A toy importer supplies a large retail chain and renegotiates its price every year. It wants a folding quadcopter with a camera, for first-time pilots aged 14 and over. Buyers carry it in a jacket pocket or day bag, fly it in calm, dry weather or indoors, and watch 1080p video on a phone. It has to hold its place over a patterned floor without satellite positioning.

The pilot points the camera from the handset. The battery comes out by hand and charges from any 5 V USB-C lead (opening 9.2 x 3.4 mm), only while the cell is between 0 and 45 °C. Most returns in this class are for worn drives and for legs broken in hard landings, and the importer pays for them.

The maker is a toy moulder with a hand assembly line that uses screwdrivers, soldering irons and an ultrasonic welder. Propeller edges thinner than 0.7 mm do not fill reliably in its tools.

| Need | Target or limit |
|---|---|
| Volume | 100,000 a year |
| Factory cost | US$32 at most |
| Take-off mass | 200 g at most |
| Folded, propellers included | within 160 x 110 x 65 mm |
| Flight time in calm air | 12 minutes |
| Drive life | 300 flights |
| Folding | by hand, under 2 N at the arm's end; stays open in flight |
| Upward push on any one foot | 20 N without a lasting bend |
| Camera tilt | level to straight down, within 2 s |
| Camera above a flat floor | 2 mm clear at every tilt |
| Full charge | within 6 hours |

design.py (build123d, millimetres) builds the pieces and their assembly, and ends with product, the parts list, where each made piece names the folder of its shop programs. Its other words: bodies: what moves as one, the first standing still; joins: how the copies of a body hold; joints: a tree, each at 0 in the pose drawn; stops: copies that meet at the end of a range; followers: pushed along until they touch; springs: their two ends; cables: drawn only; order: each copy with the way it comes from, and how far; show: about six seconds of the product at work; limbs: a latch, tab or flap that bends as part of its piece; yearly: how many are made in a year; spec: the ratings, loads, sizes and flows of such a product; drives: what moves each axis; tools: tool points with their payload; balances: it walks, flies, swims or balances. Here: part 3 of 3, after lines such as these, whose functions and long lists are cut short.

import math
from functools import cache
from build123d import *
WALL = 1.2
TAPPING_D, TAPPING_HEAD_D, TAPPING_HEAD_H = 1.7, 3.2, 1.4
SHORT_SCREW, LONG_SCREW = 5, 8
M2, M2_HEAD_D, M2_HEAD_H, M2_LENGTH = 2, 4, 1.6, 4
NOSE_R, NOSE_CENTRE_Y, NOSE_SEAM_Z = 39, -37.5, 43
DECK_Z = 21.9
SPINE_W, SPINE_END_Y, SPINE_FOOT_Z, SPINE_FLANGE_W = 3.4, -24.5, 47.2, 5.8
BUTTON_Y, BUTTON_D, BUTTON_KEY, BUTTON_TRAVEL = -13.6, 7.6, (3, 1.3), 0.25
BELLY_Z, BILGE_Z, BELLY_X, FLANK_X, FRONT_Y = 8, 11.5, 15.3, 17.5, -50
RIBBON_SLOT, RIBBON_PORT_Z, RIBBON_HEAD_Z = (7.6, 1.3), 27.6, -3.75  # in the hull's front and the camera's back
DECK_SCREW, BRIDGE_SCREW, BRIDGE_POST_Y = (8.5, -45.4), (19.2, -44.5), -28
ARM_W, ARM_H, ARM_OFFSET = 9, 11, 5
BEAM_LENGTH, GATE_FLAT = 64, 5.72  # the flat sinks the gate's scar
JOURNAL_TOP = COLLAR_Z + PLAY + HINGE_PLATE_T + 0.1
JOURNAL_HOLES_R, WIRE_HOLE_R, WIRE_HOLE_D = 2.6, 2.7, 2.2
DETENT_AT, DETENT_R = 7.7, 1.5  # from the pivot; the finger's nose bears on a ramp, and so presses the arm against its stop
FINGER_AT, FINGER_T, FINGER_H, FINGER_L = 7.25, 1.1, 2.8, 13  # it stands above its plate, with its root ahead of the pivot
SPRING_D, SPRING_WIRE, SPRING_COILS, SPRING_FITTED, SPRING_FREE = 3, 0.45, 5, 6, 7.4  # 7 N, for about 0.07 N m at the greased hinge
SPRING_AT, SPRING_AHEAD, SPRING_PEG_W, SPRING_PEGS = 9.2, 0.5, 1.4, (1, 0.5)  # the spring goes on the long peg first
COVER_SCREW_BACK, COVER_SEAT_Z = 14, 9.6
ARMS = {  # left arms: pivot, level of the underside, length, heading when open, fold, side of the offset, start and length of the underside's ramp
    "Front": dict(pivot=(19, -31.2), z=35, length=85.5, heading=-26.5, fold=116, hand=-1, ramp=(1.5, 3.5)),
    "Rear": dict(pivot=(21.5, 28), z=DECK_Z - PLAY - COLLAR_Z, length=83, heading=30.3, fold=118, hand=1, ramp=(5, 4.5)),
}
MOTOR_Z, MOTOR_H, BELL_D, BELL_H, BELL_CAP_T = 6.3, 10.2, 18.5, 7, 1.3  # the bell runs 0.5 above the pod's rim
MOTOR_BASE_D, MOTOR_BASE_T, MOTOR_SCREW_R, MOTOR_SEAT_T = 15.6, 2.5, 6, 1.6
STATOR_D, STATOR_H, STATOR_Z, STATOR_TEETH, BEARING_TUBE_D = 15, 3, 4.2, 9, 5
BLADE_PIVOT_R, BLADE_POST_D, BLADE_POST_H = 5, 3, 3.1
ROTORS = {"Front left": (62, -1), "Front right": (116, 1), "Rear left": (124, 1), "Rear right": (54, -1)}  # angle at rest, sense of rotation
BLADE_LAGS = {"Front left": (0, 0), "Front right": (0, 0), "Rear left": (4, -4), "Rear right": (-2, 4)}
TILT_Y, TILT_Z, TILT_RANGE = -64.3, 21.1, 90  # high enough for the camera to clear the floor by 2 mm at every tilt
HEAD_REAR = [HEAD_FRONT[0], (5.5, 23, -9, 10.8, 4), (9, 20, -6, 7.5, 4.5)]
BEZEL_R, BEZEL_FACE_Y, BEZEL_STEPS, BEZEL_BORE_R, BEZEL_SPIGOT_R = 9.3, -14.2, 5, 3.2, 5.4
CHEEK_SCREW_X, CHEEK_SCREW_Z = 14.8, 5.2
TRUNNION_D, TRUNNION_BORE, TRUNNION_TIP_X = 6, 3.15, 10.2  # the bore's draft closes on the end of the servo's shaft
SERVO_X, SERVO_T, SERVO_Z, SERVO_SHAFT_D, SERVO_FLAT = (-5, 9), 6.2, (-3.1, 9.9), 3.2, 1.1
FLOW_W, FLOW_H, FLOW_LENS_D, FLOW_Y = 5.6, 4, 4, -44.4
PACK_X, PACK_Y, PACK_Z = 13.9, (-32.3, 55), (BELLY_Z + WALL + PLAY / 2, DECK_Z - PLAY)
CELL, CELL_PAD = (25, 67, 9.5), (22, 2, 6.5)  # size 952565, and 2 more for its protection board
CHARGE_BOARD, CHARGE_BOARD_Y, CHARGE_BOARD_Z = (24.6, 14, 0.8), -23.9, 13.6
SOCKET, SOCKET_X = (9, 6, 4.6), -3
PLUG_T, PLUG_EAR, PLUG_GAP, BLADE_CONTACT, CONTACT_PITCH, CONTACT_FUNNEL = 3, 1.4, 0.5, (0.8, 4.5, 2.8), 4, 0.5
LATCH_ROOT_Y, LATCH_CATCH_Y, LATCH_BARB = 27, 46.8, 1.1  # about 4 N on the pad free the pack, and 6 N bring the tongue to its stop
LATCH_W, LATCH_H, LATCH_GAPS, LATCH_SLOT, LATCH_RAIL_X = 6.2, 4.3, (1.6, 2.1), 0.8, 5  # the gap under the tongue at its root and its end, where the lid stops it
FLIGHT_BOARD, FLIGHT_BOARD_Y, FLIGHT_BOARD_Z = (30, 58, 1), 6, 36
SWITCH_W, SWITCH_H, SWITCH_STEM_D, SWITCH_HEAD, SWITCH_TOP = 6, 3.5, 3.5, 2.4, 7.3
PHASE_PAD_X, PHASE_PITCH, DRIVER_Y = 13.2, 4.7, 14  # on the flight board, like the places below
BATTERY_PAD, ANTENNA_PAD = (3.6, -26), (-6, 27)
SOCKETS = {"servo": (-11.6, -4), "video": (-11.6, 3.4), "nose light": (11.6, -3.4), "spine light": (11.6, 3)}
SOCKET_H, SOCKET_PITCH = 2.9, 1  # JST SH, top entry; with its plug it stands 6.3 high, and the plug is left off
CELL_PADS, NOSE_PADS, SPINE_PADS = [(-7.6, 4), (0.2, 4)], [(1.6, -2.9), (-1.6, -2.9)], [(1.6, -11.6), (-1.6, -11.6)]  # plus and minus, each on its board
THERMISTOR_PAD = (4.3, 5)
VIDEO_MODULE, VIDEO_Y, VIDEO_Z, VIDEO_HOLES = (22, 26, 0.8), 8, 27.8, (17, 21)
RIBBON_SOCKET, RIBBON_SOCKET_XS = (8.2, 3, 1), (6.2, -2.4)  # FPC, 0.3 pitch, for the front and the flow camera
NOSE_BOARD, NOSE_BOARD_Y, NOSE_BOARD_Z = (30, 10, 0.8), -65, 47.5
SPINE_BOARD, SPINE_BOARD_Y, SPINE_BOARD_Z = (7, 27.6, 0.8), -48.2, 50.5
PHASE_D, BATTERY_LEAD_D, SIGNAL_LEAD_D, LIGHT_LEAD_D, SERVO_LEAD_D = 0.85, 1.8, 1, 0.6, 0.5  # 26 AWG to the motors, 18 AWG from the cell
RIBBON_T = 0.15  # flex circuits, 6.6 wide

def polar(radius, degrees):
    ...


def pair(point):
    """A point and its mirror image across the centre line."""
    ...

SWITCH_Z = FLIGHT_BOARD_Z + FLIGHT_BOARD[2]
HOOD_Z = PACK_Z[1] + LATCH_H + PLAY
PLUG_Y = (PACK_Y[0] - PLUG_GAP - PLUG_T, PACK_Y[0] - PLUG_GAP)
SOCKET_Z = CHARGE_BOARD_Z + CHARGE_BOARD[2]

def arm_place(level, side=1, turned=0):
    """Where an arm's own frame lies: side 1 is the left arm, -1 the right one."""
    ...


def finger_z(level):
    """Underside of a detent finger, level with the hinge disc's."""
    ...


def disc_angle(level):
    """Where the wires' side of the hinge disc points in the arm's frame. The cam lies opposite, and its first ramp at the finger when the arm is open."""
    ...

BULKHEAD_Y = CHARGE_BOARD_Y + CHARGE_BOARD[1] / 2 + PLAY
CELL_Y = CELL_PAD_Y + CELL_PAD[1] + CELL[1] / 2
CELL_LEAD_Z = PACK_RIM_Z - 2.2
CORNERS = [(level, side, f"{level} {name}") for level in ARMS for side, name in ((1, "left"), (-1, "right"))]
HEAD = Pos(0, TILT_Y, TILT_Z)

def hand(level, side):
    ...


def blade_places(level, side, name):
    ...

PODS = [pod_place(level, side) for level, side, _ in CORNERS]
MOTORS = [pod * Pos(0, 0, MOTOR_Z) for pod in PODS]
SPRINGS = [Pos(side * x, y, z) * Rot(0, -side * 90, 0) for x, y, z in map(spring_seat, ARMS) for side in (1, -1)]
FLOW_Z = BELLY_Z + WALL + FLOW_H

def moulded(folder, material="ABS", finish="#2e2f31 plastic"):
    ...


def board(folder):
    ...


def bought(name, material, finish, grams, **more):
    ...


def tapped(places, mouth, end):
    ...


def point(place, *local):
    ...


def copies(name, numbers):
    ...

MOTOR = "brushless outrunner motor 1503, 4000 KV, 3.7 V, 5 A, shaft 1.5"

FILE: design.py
SERVO = "hobby servo sub-micro 2 g, case 14 x 13 x 6.2, D shaft 3.2, coreless motor, plastic gears 200:1, potentiometer, 3.7 V, 0.02 N m"
SWITCH = "power key, SMD momentary push switch, 6 mm square, 7.3 high with a square head for a cap, 0.25 mm travel, 12 V 50 mA, 1.6 N"
LONG_SCREWS = ("Bridge screw", "Rear canopy screw")
FRAME_SCREWS = {"Deck screw": 2, "Bridge screw": 3, "Belly screw": 2, "Flight board screw": 4, "Video module screw": 2, "Light board screw": 2, "Cheek screw": 2, "Front canopy screw": 2, "Rear canopy screw": 2}
UP, DOWN, AHEAD, ASTERN = [0, 0, 1], [0, 0, -1], [0, -1, 0], [0, 1, 0]

pieces = {
    "Hull": moulded("hull"),
    "Canopy": moulded("canopy", finish="#37383b plastic"),
    "Spine lens": moulded("spine_lens", "PC", "#ff1010 plastic"),
    "Grille lens": moulded("grille_lens", "PC", "#ffffff plastic"),
    "Power button": moulded("power_button", finish="#37383b plastic"),
    "Deck": moulded("deck"),
    "Hinge bridge": moulded("hinge_bridge"),
    "Belly cover": moulded("belly_cover"),
    **{f"{name} arm": moulded(name.lower().replace(" ", "_") + "_arm") for _, _, name in CORNERS},
    "Arm cover": moulded("arm_cover", finish="#37383b plastic"),
    "Hinge disc": moulded("hinge_disc", "acetal (POM)", "#e8e6df plastic"),
    "Detent spring": {"folder": "detent_spring", "material": "spring steel", "finish": "steel"},
    "Propeller blade CW": moulded("blade_cw", "PA6-GF30", "#1e1e1e plastic"),
    "Propeller blade CCW": moulded("blade_ccw", "PA6-GF30", "#1e1e1e plastic"),
    "Left cheek": moulded("left_cheek"),
    "Right cheek": moulded("right_cheek"),
    "Camera front": moulded("camera_front"),
    "Camera back": moulded("camera_back"),
    "Lens bezel": moulded("lens_bezel", finish="#3a3a3a plastic"),
    "Battery tray": moulded("battery_tray"),
    "Battery lid": moulded("battery_lid"),
    "Flight board": board("flight_board"),
    "Charge board": board("charge_board"),
    "Nose light board": board("nose_light_board"),
    "Spine light board": board("spine_light_board"),
    "Motor base": bought(MOTOR, "aluminium 6061", "black anodised", 0.9, threads=tapped([(0, MOTOR_SCREW_R), (0, -MOTOR_SCREW_R)], 0, MOTOR_BASE_T)),
    "Motor stator": bought(MOTOR, "copper on silicon steel", "copper", 3.0),
    "Motor bearing": bought(MOTOR, "bearing steel", "steel", 0.1),
    "Motor bell": bought(MOTOR, "aluminium and steel", "chrome", 2.9, threads=tapped(pair((BLADE_PIVOT_R, 0)), MOTOR_H + BLADE_POST_H, MOTOR_H - BELL_CAP_T)),
    "Tilt servo case": bought(SERVO, "plastic", "black plastic", 1.9),
    "Tilt servo output": bought(SERVO, "acetal", "white plastic", 0.1),
    "Camera module": bought("camera module 1080p, 120 deg lens M6, MIPI on a 21-way flex ribbon 6.6 wide, 3.3 V 0.3 W", "plastic and glass", "#1c2436 plastic", 0.9),

    "Flow camera": bought("optical flow camera module with flex ribbon, 3.3 V 0.1 W", "plastic and glass", "#1c2436 plastic", 0.4),
    "Video module": bought("Wi-Fi video module 2.4 GHz, two camera inputs, 3.7 V 1 W", "FR4", "#1d4f9c plastic", 2.5),
    "Pouch cell": bought("lithium polymer pouch cell 952565, 3.7 V, 1.8 Ah, 15 C, with protection board and thermistor", "foil pouch, lithium polymer", "silver foil", 35),
    "Cell pad": bought("EVA foam pad 22 x 6.5 x 2, self-adhesive", "foam", "dark grey foam", 0.03),
    "Battery socket": bought("battery socket, 2 blade contacts 2.8 x 0.8, 25 A, board mount", "nylon and plated brass", "black plastic", 0.5),
    "Battery plug": bought("battery plug, 2 blade contacts 2.8 x 0.8, 25 A, panel mount", "nylon and plated brass", "black plastic", 0.5),
    "Power switch case": bought(SWITCH, "nylon and steel", "steel", 0.2),
    "Power switch stem": bought(SWITCH, "nylon", "black plastic", 0.05),
    "Barometer foam": bought("open-cell foam cap 5 x 5 x 3, self-adhesive", "foam", "dark grey foam", 0.01),
    "Lead sleeve": bought("heat-shrink cable sleeve 2.2 x 4.5", "polyolefin", "black plastic", 0.01),
    "Blade screw with nylon patch": {"bought": f"ISO7045 M2x{M2_LENGTH}"},
    "Motor screw with nylon patch": {"bought": f"ISO7045 M2x{M2_LENGTH}"},
    **{name: {"bought": f"TAPPING {TAPPING_D}x{LONG_SCREW if name in LONG_SCREWS else SHORT_SCREW}", "finish": "blackened steel"} for name in [*FRAME_SCREWS, "Cover screw", "Disc screw", "Camera screw"]},
}

bodies = {
    "frame": ["Hull-1"],
    "camera": ["Camera front-1", "Camera back-1", "Lens bezel-1", "Camera module-1", "Tilt servo case-1", "Camera screw-1", "Camera screw-2"],
    "battery": ["Battery tray-1", "Battery lid-1", "Pouch cell-1", "Cell pad-1", "Charge board-1", "Battery socket-1"],
    "button": ["Power button-1", "Power switch stem-1"],
}
joins = [
    ["Spine lens-1", "Canopy-1", "glue"], ["Grille lens-1", "Canopy-1", "glue"], ["Nose light board-1", "Hull-1", "glue"],
    ["Lens bezel-1", "Camera front-1", "glue"], ["Camera module-1", "Camera front-1", "glue"], ["Flow camera-1", "Belly cover-1", "glue"],
    ["Charge board-1", "Battery tray-1", "glue"], ["Power switch case-1", "Flight board-1", "solder"], ["Power button-1", "Power switch stem-1", "press"],
    ["Pouch cell-1", "Battery tray-1", "glue"], ["Cell pad-1", "Pouch cell-1", "glue"], ["Barometer foam-1", "Flight board-1", "glue"],  # all by adhesive tape
    ["Battery lid-1", "Battery tray-1", "weld"],  # ultrasonic
    ["Battery socket-1", "Charge board-1", "solder"],
]
LATCH_ANGLE = round(math.degrees((LATCH_GAPS[1] - 0.05) / (PACK_Y[1] - LATCH_ROOT_Y)), 1)
joints = [
    {"name": "camera tilt", "type": "hinge", "on": "frame", "moves": "camera", "at": point(HEAD), "axis": [1, 0, 0], "range": [0, TILT_RANGE]},  # the servo's case turns with the head
    {"name": "battery slide", "type": "slide", "on": "frame", "moves": "battery", "at": [0, PACK_Y[1], SOCKET_Z], "axis": ASTERN, "range": [0, 90], "comes_out": True,
     "after": {"battery latch": LATCH_ANGLE}, "holds_by": ["battery latch", "Deck-1"]},
    {"name": "button push", "type": "slide", "on": "frame", "moves": "button", "at": [0, BUTTON_Y, SWITCH_Z + SWITCH_TOP], "axis": DOWN, "range": [0, BUTTON_TRAVEL],
     "holds_by": ["Power switch case-1", "Power switch stem-1"]},  # the switch's dome pushes it back
]
limbs = [{"name": "battery latch", "of": "Battery lid-1", "box": [[-LATCH_W / 2 - 0.3, LATCH_ROOT_Y + 0.05, PACK_Z[1] + 1], [LATCH_W / 2 + 0.3, PACK_Y[1] + 1, HOOD_Z + 2]],
          "at": [0, LATCH_ROOT_Y, PACK_Z[1] + (LATCH_GAPS[0] + LATCH_H) / 2], "axis": [-1, 0, 0], "range": [0, LATCH_ANGLE]}]
drives = [{"joint": "camera tilt", "by": ["Tilt servo case-1", "Tilt servo output-1"], "rated": 0.012, "peak": 0.02, "speed": 60}]
stops, followers, springs, arm_groups, blade_steps, stowed = [], [], [], [], [], {}
BLADE_SWING, STOW_SPLAY = 90, 12  # folded, the blades lie back along the arm, splayed away from the body

for k, (level, side, name) in enumerate(CORNERS, 1):
    arm, low, (angle, sense), lags = ARMS[level], name.lower(), ROTORS[name], BLADE_LAGS[name]
    pod, twin, plate = PODS[k - 1], (2 * k - 1, 2 * k), "Hinge bridge-1" if level == "Front" else "Deck-1"
    motor = [f"Motor base-{k}", f"Motor stator-{k}", *copies("Motor bearing", twin)]
    bodies[f"{low} arm"] = [f"{name} arm-1", f"Arm cover-{k}", f"Hinge disc-{k}", f"Lead sleeve-{k}", f"Cover screw-{k}", *motor, *copies("Motor screw with nylon patch", twin), *copies("Disc screw", twin)]
    bodies[f"{low} rotor"] = [f"Motor bell-{k}", *copies("Blade screw with nylon patch", twin)]
    joins.append([f"Lead sleeve-{k}", f"{name} arm-1", "glue"])  # shrunk on the leads, and fixed with hot melt
    heading = 90 + side * (arm["heading"] - 90)
    turn = (heading + 90 + hand(level, side) * -STOW_SPLAY - angle) % 360
    stowed[name] = {f"{low} rotor": sense * (turn if turn < 180 else turn - 360), f"{low} blade 1": BLADE_SWING - lags[0], f"{low} blade 2": -BLADE_SWING - lags[1]}
    joints.append({"name": f"{low} fold", "type": "hinge", "on": "frame", "moves": f"{low} arm", "at": point(arm_place(level, side), 0, 0, ARM_H), "axis": [0, 0, -hand(level, side)],
                   "range": [0, arm["fold"]], "after": dict(stowed[name]), "lifted": True,  # the arms carry the legs, so they are folded in the hand
                   "holds_by": [plate, f"Hinge disc-{k}"]})  # by the plate's finger, which the detent spring presses on the disc's cam
    joints.append({"name": f"{low} rotor", "type": "hinge", "on": f"{low} arm", "moves": f"{low} rotor", "at": point(MOTORS[k - 1]), "axis": [0, 0, sense]})
    stops += [{"joint": f"{low} fold", "at": at, "between": [f"{name} arm-1", "Hull-1"]} for at in (0, arm["fold"])]
    drives.append({"joint": f"{low} rotor", "by": [f"Motor stator-{k}", f"Motor bell-{k}"], "rated": 0.006, "peak": 0.01, "speed": 72000})
    for n, place in enumerate(blade_places(level, side, name), 1):
        blade = f"Propeller blade {'CCW' if sense > 0 else 'CW'}-{n + 2 * (level == 'Rear')}"
        bodies[f"{low} blade {n}"] = [blade]
        joints.append({"name": f"{low} blade {n}", "type": "hinge", "on": f"{low} rotor", "moves": f"{low} blade {n}", "at": point(place), "axis": UP,
                       "range": [way * BLADE_SWING - lags[n - 1] for way in (-1, 1)], "holds_by": "load"})  # no stop: it swings on until it meets the other blade
        blade_steps += [{"put": [blade], "from": UP, "travel": 10}, {"put": [f"Blade screw with nylon patch-{twin[n - 1]}"], "from": UP, "travel": 10}]
    along = [*polar(1, heading), 0]
    arm_groups.append({"group": f"{low} arm", "steps": [
        {"put": [f"{name} arm-1"]},
        {"put": [*motor, f"Motor bell-{k}"], "from": UP, "travel": 15},
        {"put": copies("Motor screw with nylon patch", twin), "from": DOWN, "travel": 12},
        {"put": [f"Lead sleeve-{k}"], "from": UP, "travel": 8},
        {"put": [f"Arm cover-{k}"], "turn": {"at": point(pod, -BEAM_LENGTH + 0.3, 0, ARM_H), "axis": [*polar(1, heading - 90), 0], "angle": 9}, "path": [[2.5 * c for c in along], [0, 0, 12]]},
        {"put": [f"Cover screw-{k}"], "from": UP, "travel": 10}]})
    (x, y), z = arm["pivot"], finger_z(level)
    xs, root = sorted((side * (x - SPRING_AT - SPRING_PEGS[0] - 0.05), side * (x - DETENT_AT + DETENT_R + 0.05))), y - FINGER_L
    limbs.append({"name": f"{low} detent", "of": plate, "box": [[xs[0], root + 0.3, z - 0.05], [xs[1], y + DETENT_R + 0.03, z + SPRING_D]],
                  "at": [side * (x - FINGER_AT - FINGER_T / 2), root, z + FINGER_H / 2], "axis": [0, 0, side], "range": [0, 4]})
    springs.append({"copy": f"Detent spring-{k}", "from": [f"{low} detent", point(SPRINGS[k - 1])], "to": ["frame", point(SPRINGS[k - 1], 0, 0, SPRING_FITTED)]})
    followers.append({"joint": f"{low} detent", "between": [f"{low} detent", f"Hinge disc-{k}"], "toward": -1})

for joint in joints:  # the front arms fold over the rear ones, which go first
    if joint["name"] in ("front left fold", "front right fold"):
        rear = joint["name"].replace("front", "rear")
        joint["after"].update({**stowed[rear[:-5].capitalize()], rear: ARMS["Rear"]["fold"]})


def put(what, way, travel):
    return {"put": what if isinstance(what, list) else [what], "from": way, "travel": travel}


def screws(name, way):
    return put(copies(name, range(1, FRAME_SCREWS.get(name, 2) + 1)), way, 14)


# Pins, journals and cams get silicone grease. Both camera ribbons are plugged before the flight board covers their sockets, and the lights and the servo
# before the bridge and the canopy go on. The motor and battery leads are soldered from above, as in all such toys
order = [
    {"put": ["Hull-1"]},
    *arm_groups,
    put("@rear left arm", UP, 45), put("@rear right arm", UP, 45),
    put("Battery plug-1", UP, 40), put("Deck-1", UP, 40), screws("Deck screw", UP),
    put(copies("Hinge disc", (3, 4)), UP, 8), put(copies("Disc screw", range(5, 9)), UP, 10), put(copies("Detent spring", (3, 4)), UP, 8),
    {"group": "belly", "steps": [{"put": ["Belly cover-1"]}, put("Flow camera-1", UP, 10)]},
    put("@belly", DOWN, 12), screws("Belly screw", DOWN),
    put("Video module-1", UP, 25), screws("Video module screw", UP),
    {"group": "camera", "steps": [
        {"put": ["Camera front-1"]}, put("Camera module-1", ASTERN, 15), put("Lens bezel-1", AHEAD, 8),
        put(["Tilt servo case-1", "Tilt servo output-1"], ASTERN, 10), put("Camera back-1", ASTERN, 10), screws("Camera screw", ASTERN),
        put("Left cheek-1", [1, 0, 0], 10), put("Right cheek-1", [-1, 0, 0], 10)]},
    put("@camera", AHEAD, 35), put(copies("Cheek screw", (1, 2)), AHEAD, 25),
    {"group": "flight board", "steps": [{"put": ["Flight board-1"]}, put(["Power switch case-1", "Power switch stem-1"], UP, 8), put("Barometer foam-1", UP, 8)]},
    put("@flight board", UP, 20), screws("Flight board screw", UP), put("Nose light board-1", UP, 12),
    put("@front left arm", UP, 50), put("@front right arm", UP, 50),
    put("Hinge bridge-1", UP, 10), screws("Bridge screw", UP),
    put(copies("Hinge disc", (1, 2)), UP, 8), put(copies("Disc screw", range(1, 5)), UP, 10), put(copies("Detent spring", (1, 2)), UP, 8),
    put("Power button-1", UP, 15),
    {"group": "canopy", "steps": [
        {"put": ["Canopy-1"]},
        {"put": ["Spine lens-1"], "turn": {"at": [0, NOSE_CENTRE_Y - NOSE_R + 3, SPINE_FOOT_Z], "axis": [-1, 0, 0], "angle": 12}, "path": [[0, 4, 0], [0, 0, -30]]},
        {"put": ["Grille lens-1"], "path": [[0, 3, 0], [0, 0, -20]]},
        put("Spine light board-1", DOWN, 15), screws("Light board screw", DOWN)]},
    put("@canopy", UP, 45), screws("Front canopy screw", DOWN), put(copies("Rear canopy screw", (1, 2)), DOWN, 22),
    *blade_steps,
    {"group": "battery", "steps": [
        {"put": ["Battery tray-1"]}, {"group": "cell", "steps": [{"put": ["Pouch cell-1"]}, put("Cell pad-1", AHEAD, 5)]}, put("@cell", UP, 15),
        {"group": "charge board", "steps": [{"put": ["Charge board-1"]}, put("Battery socket-1", UP, 8)]}, put("@charge board", UP, 12),
        put("Battery lid-1", UP, 8)]},
    put("@battery", ASTERN, 90),
]


def lead(d, colour, *stations):
    """A cable through stations (body, point) or (body, point, direction); where none is given, it follows the neighbours."""
    points = [Vector(*station[1]) for station in stations]
    through = []
    for k, (body, place, *way) in enumerate(stations):
        before, after = points[k] - points[max(k - 1, 0)], points[min(k + 1, len(points) - 1)] - points[k]
        way = Vector(*way[0]) if way else before.normalized() * after.length + after.normalized() * before.length
        through.append([body, list(place), list(way.normalized())])
    return {"d": d, "finish": f"{colour} plastic", "through": through}


def fixed(*points):
    return [("frame", place) for place in points]


def on_board(x, y, above=0):
    return x, FLIGHT_BOARD_Y + y, SWITCH_Z + above


def plugged(name, shift=0):
    x, y = SOCKETS[name]
    return "frame", on_board(x, y + shift, SOCKET_H), DOWN


def phase_lead(level, side, name, k):
    """Wire k (-1, 0 or 1) of a motor: down from the stator, along the trough, up through the journal and across to its pad."""
    arm, frame, flip, body = ARMS[level], arm_place(level, side), hand(level, side), f"{name.lower()} arm"
    length, (x, y), pitch = arm["length"], arm["pivot"], k * (PHASE_D + 0.1)
    ramp_top = length - BEAM_LENGTH + arm["ramp"][0]
    u, v = (a + b for a, b in zip(polar(WIRE_HOLE_R, disc_angle(level)), polar(0.5, 120 * k)))
    over = finger_z(level) + SPRING_D + 0.6

    def inside(u, v, z, *way):
        return body, point(frame, u, flip * v, z), *way

    stations = [inside(length - 4.8, ARM_OFFSET + pitch, MOTOR_Z + STATOR_Z - 0.8, DOWN), inside(length - 5.6, ARM_OFFSET + 0.3 + pitch, 5.8 + pitch / 2),
                *[inside(length - back, ARM_OFFSET + 2.5, 3 + pitch) for back in (COVER_SCREW_BACK - 3, COVER_SCREW_BACK + 3)],
                inside(ramp_top + 14, ARM_OFFSET + pitch, 3.5), inside(ramp_top + 2, ARM_OFFSET + pitch * 0.6, 7.1 - 0.8 * abs(k) + 0.3), *[inside(length - BEAM_LENGTH - back, ARM_OFFSET + pitch * 0.5, 7.1 - 0.8 * abs(k)) for back in (0, 4)],
                inside(u + 3.4, v + 0.4 + pitch / 2, 6 + 0.5 * abs(k)), inside(u, v, ARM_H - WALL, UP), inside(u, v, JOURNAL_TOP, UP),
                ("frame", (side * (x - 4.5), y + pitch, over), [-side, 0, 0])]
    if level == "Front":
        pad = on_board(side * PHASE_PAD_X, -DRIVER_Y - k * PHASE_PITCH)
        stations += [*fixed((side * (x - 8.5 + pitch), y + 6, over), (side * (PHASE_PAD_X - 1.5 + pitch), y + 14, over - 2)), ("frame", pad, DOWN)]
    else:
        pad = on_board(side * PHASE_PAD_X, DRIVER_Y + k * PHASE_PITCH, -FLIGHT_BOARD[2])
        stations += [*fixed((side * (PHASE_PAD_X + 0.7 - pitch), pad[1] + 2.6, over + 3 + pitch)), ("frame", pad, UP)]
    return lead(PHASE_D, ("red", "black", "blue")[k], *stations)


def head_lead(start, z):
    """From inside the camera head, through the right trunnion and the lug, to above the deck."""
    x = -CHEEK_SCREW_X
    return [("camera", point(HEAD, *start), [-1, 0, 0]), ("camera", point(HEAD, 0.4 - TRUNNION_TIP_X, -0.3, z)), ("frame", point(HEAD, x, 4, z), ASTERN),
            ("frame", (x, FRONT_Y + WALL, TILT_Z + z), ASTERN), ("frame", (x + 0.3, -42, TILT_Z + 5 + 2 * z))]


def servo_lead(k):
    shift = Vector(0.36 * k, 0.36 * k, 0.25 - 0.4 * abs(k))
    stations = [*head_lead((SERVO_X[0] - shift.X, 0.8, 0), 0), *fixed((-10.5, -33, 35), (-8, -23, 42), (-8, -12, 44), (-10.5, -2, 44))]
    return lead(SERVO_LEAD_D, ("red", "brown", "orange")[k], *[(body, tuple(Vector(*place) + shift), *way) for body, place, *way in stations], plugged("servo", k * SOCKET_PITCH))


PLUG_TOP = (PLUG_Y[0] + 1, SOCKET_Z + SOCKET[2])
VIDEO_PORT = (VIDEO_Y + 0.5 - VIDEO_MODULE[1] / 2, VIDEO_Z + VIDEO_MODULE[2] + RIBBON_SOCKET[2] / 2)

# Supply rails
#   VBAT, 3.7 V, 7 A in hover and 21 A at full throttle (23 A on a full cell): pouch cell, charge board, 25 A blade socket and plug, two 18 AWG leads, flight board.
#     The cell's own protection board is its fuse: it cuts off on a short, and on over- and undervoltage.
#   +3V3, 3.3 V, 0.1 A: regulator on the flight board, for the controller, inertial chip, barometer, radio and the four commutation chips.
#     The power key starts it and the controller holds it on. Switched off, all chips are dead and resistors hold every bridge open.
#   VSW, 3.7 V, 0.6 A: VBAT behind a transistor and a 1.5 A resettable fuse, on with +3V3, for the video module, the servo and the lights. The fuse holds half of that on the hot board.
#   VBUS, 5 V, 0.4 A: the pack's USB-C inlet, for its charger, which fills the cell in about five hours, and only while the cell's thermistor reads 0 to 45 C.
# Loads
#   Each motor, 5 A: three half bridges on the flight board (transistors for 15 A or more), three 26 AWG leads through its arm and journal. It has no encoder or brake.
#   Tilt servo: a timer pin of the controller, three leads through the right trunnion to the servo socket. The controller levels the camera before each landing.
#   Front camera and flow camera: a flex ribbon each to its own socket on the video module, which has a four-core lead to the video socket, drawn as one cord
#   Nose and spine lights: two leads each to their sockets, and a transistor by which the controller blinks them. The spine's leads let the canopy lie beside the hull.
#   The radio and the video module each have a quarter-wave wire, which ends free.
#   Stop: the power key, a command from the handset, and firmware that cuts the motors on a stall. Pulling the pack disconnects the cell.
cables = [
    *[phase_lead(*corner, k) for corner in CORNERS for k in (-1, 0, 1)],
    *[lead(d, colour, ("battery", (x, CELL_Y - CELL[1] / 2, CELL_LEAD_Z), AHEAD), ("battery", (x, BULKHEAD_Y, CELL_LEAD_Z), AHEAD), ("battery", (x, CHARGE_BOARD_Y + y, SOCKET_Z), DOWN))
      for d, colour, (x, y) in zip((BATTERY_LEAD_D, BATTERY_LEAD_D, LIGHT_LEAD_D), ("red", "black", "yellow"), [*CELL_PADS, THERMISTOR_PAD])],
    *[lead(BATTERY_LEAD_D, colour, ("frame", (SOCKET_X + way * CONTACT_PITCH / 2, *PLUG_TOP), UP), ("frame", (SOCKET_X + way * CONTACT_PITCH / 2, PLUG_TOP[0], DECK_Z + 0.5), UP),
           *fixed((way * 4.4, BRIDGE_POST_Y - 1, 29)), ("frame", on_board(way * BATTERY_PAD[0], BATTERY_PAD[1], -FLIGHT_BOARD[2]), UP)) for colour, way in (("red", -1), ("black", 1))],
    lead(RIBBON_T, "amber", *[("camera", point(HEAD, 0, y, RIBBON_HEAD_Z), ASTERN) for y in (-SERVO_T / 2 - 0.3, HEAD_REAR[-1][0])], ("frame", (0, FRONT_Y - 2.6, TILT_Z + 1.5), UP),
         *[("frame", (0, y, RIBBON_PORT_Z), ASTERN) for y in (FRONT_Y - 0.4, FRONT_Y + WALL)], *fixed((5.8, -36, 25), (5.8, -20, 25)), ("frame", (RIBBON_SOCKET_XS[0], *VIDEO_PORT), ASTERN)),
    *[servo_lead(k) for k in (-1, 0, 1)],
    lead(RIBBON_T, "amber", ("frame", (0, FLOW_Y, FLOW_Z), UP), ("frame", (0, FLOW_Y, DECK_Z + 1), UP), *fixed((5.8, -36, 24.2), (5.8, -24, 24.2)), ("frame", (RIBBON_SOCKET_XS[1], *VIDEO_PORT), ASTERN)),
    lead(SIGNAL_LEAD_D, "grey", ("frame", (-VIDEO_MODULE[0] / 2, 4, VIDEO_Z + 0.4), [-1, 0, 0]), ("frame", (-15.9, 4, 33), UP), ("frame", (-15.9, 4, SWITCH_Z + SOCKET_H), UP),
         *fixed((-13.7, 6.7, SWITCH_Z + SOCKET_H + 3.4)), plugged("video")),
    *[lead(LIGHT_LEAD_D, colour, ("frame", (x, NOSE_BOARD_Y + NOSE_BOARD[2] / 2, NOSE_BOARD_Z + z), ASTERN), *fixed(*[(lane + x / 4, y, 42.5 + x / 4) for lane, y in ((6, -50), (8, -25), (9.5, -3))]),
           plugged("nose light", math.copysign(SOCKET_PITCH / 2, x))) for colour, (x, z) in zip(("white", "black"), NOSE_PADS)],
    *[lead(LIGHT_LEAD_D, colour, ("frame", (x, SPINE_BOARD_Y + y, SPINE_BOARD_Z), DOWN),
           *fixed(*[(lane + x / 4, run, z + x / 4 * tilt) for lane, run, z, tilt in ((0, -54, 49.2, 0), (0, -47, 49.85, 0), (0, -35, 49.85, 0), (0, -29, 51.8, 0), (-4.5, -19, 50, 0), (-6, -4, 48, 0),
                                                                                (-8, 20, 45, 1), (0, 28, 44, 1), (8, 22, 45, 1), (11, 13, 45, 0))]),
           plugged("spine light", math.copysign(SOCKET_PITCH / 2, x))) for colour, (x, y) in zip(("red", "black"), SPINE_PADS)],
    lead(LIGHT_LEAD_D, "white", ("frame", on_board(*ANTENNA_PAD), UP), *fixed((-3, 35.5, 41), (8, 37, 40.5)), ("frame", (12, 37.5, 28.5), DOWN)),
    lead(LIGHT_LEAD_D, "grey", ("frame", (0, VIDEO_Y + VIDEO_MODULE[1] / 2, VIDEO_Z + 0.4), ASTERN), *fixed((0, 35, 29)), ("frame", (-13, 39.5, 29), [-1, 0, 0])),
]

ROTOR_JOINTS = [f"{name.lower()} rotor" for _, _, name in CORNERS]
product = {
    "name": "Folding camera quadcopter, toy drone",
    "yearly": 100000,
    "pieces": pieces,
    "bodies": bodies,
    "joins": joins,
    "joints": joints,
    "stops": stops,
    "limbs": limbs,
    "followers": followers,
    "springs": springs,
    "drives": drives,
    "tools": [{"on": "Lens bezel-1", "at": point(HEAD, 0, BEZEL_FACE_Y, 0), "payload_kg": 0}],
    "balances": True,
    "cables": cables,
    "order": order,
    "show": [
        {"move": {"button push": BUTTON_TRAVEL}, "seconds": 0.2},
        {"move": {"button push": 0}, "light": True, "seconds": 0.2},
        {"move": {**dict.fromkeys(ROTOR_JOINTS, 1080), "camera tilt": TILT_RANGE}, "seconds": 1.5, "steady": True},
        {"move": {**dict.fromkeys(ROTOR_JOINTS, 2160), "camera tilt": 0}, "seconds": 1.5, "steady": True},
        {"move": {joint: value + 2160 * (joint in ROTOR_JOINTS) for pose in stowed.values() for joint, value in pose.items()}, "seconds": 1},
        {"move": {f"rear {side} fold": ARMS["Rear"]["fold"] for side in ("left", "right")}, "seconds": 1},
        {"move": {f"front {side} fold": ARMS["Front"]["fold"] for side in ("left", "right")}, "seconds": 1},
    ],
    "spec": {"grams": 160, "volts": 3.7, "watts": 26, "run_hours": 0.2, "use": "toy, outdoor"},
}
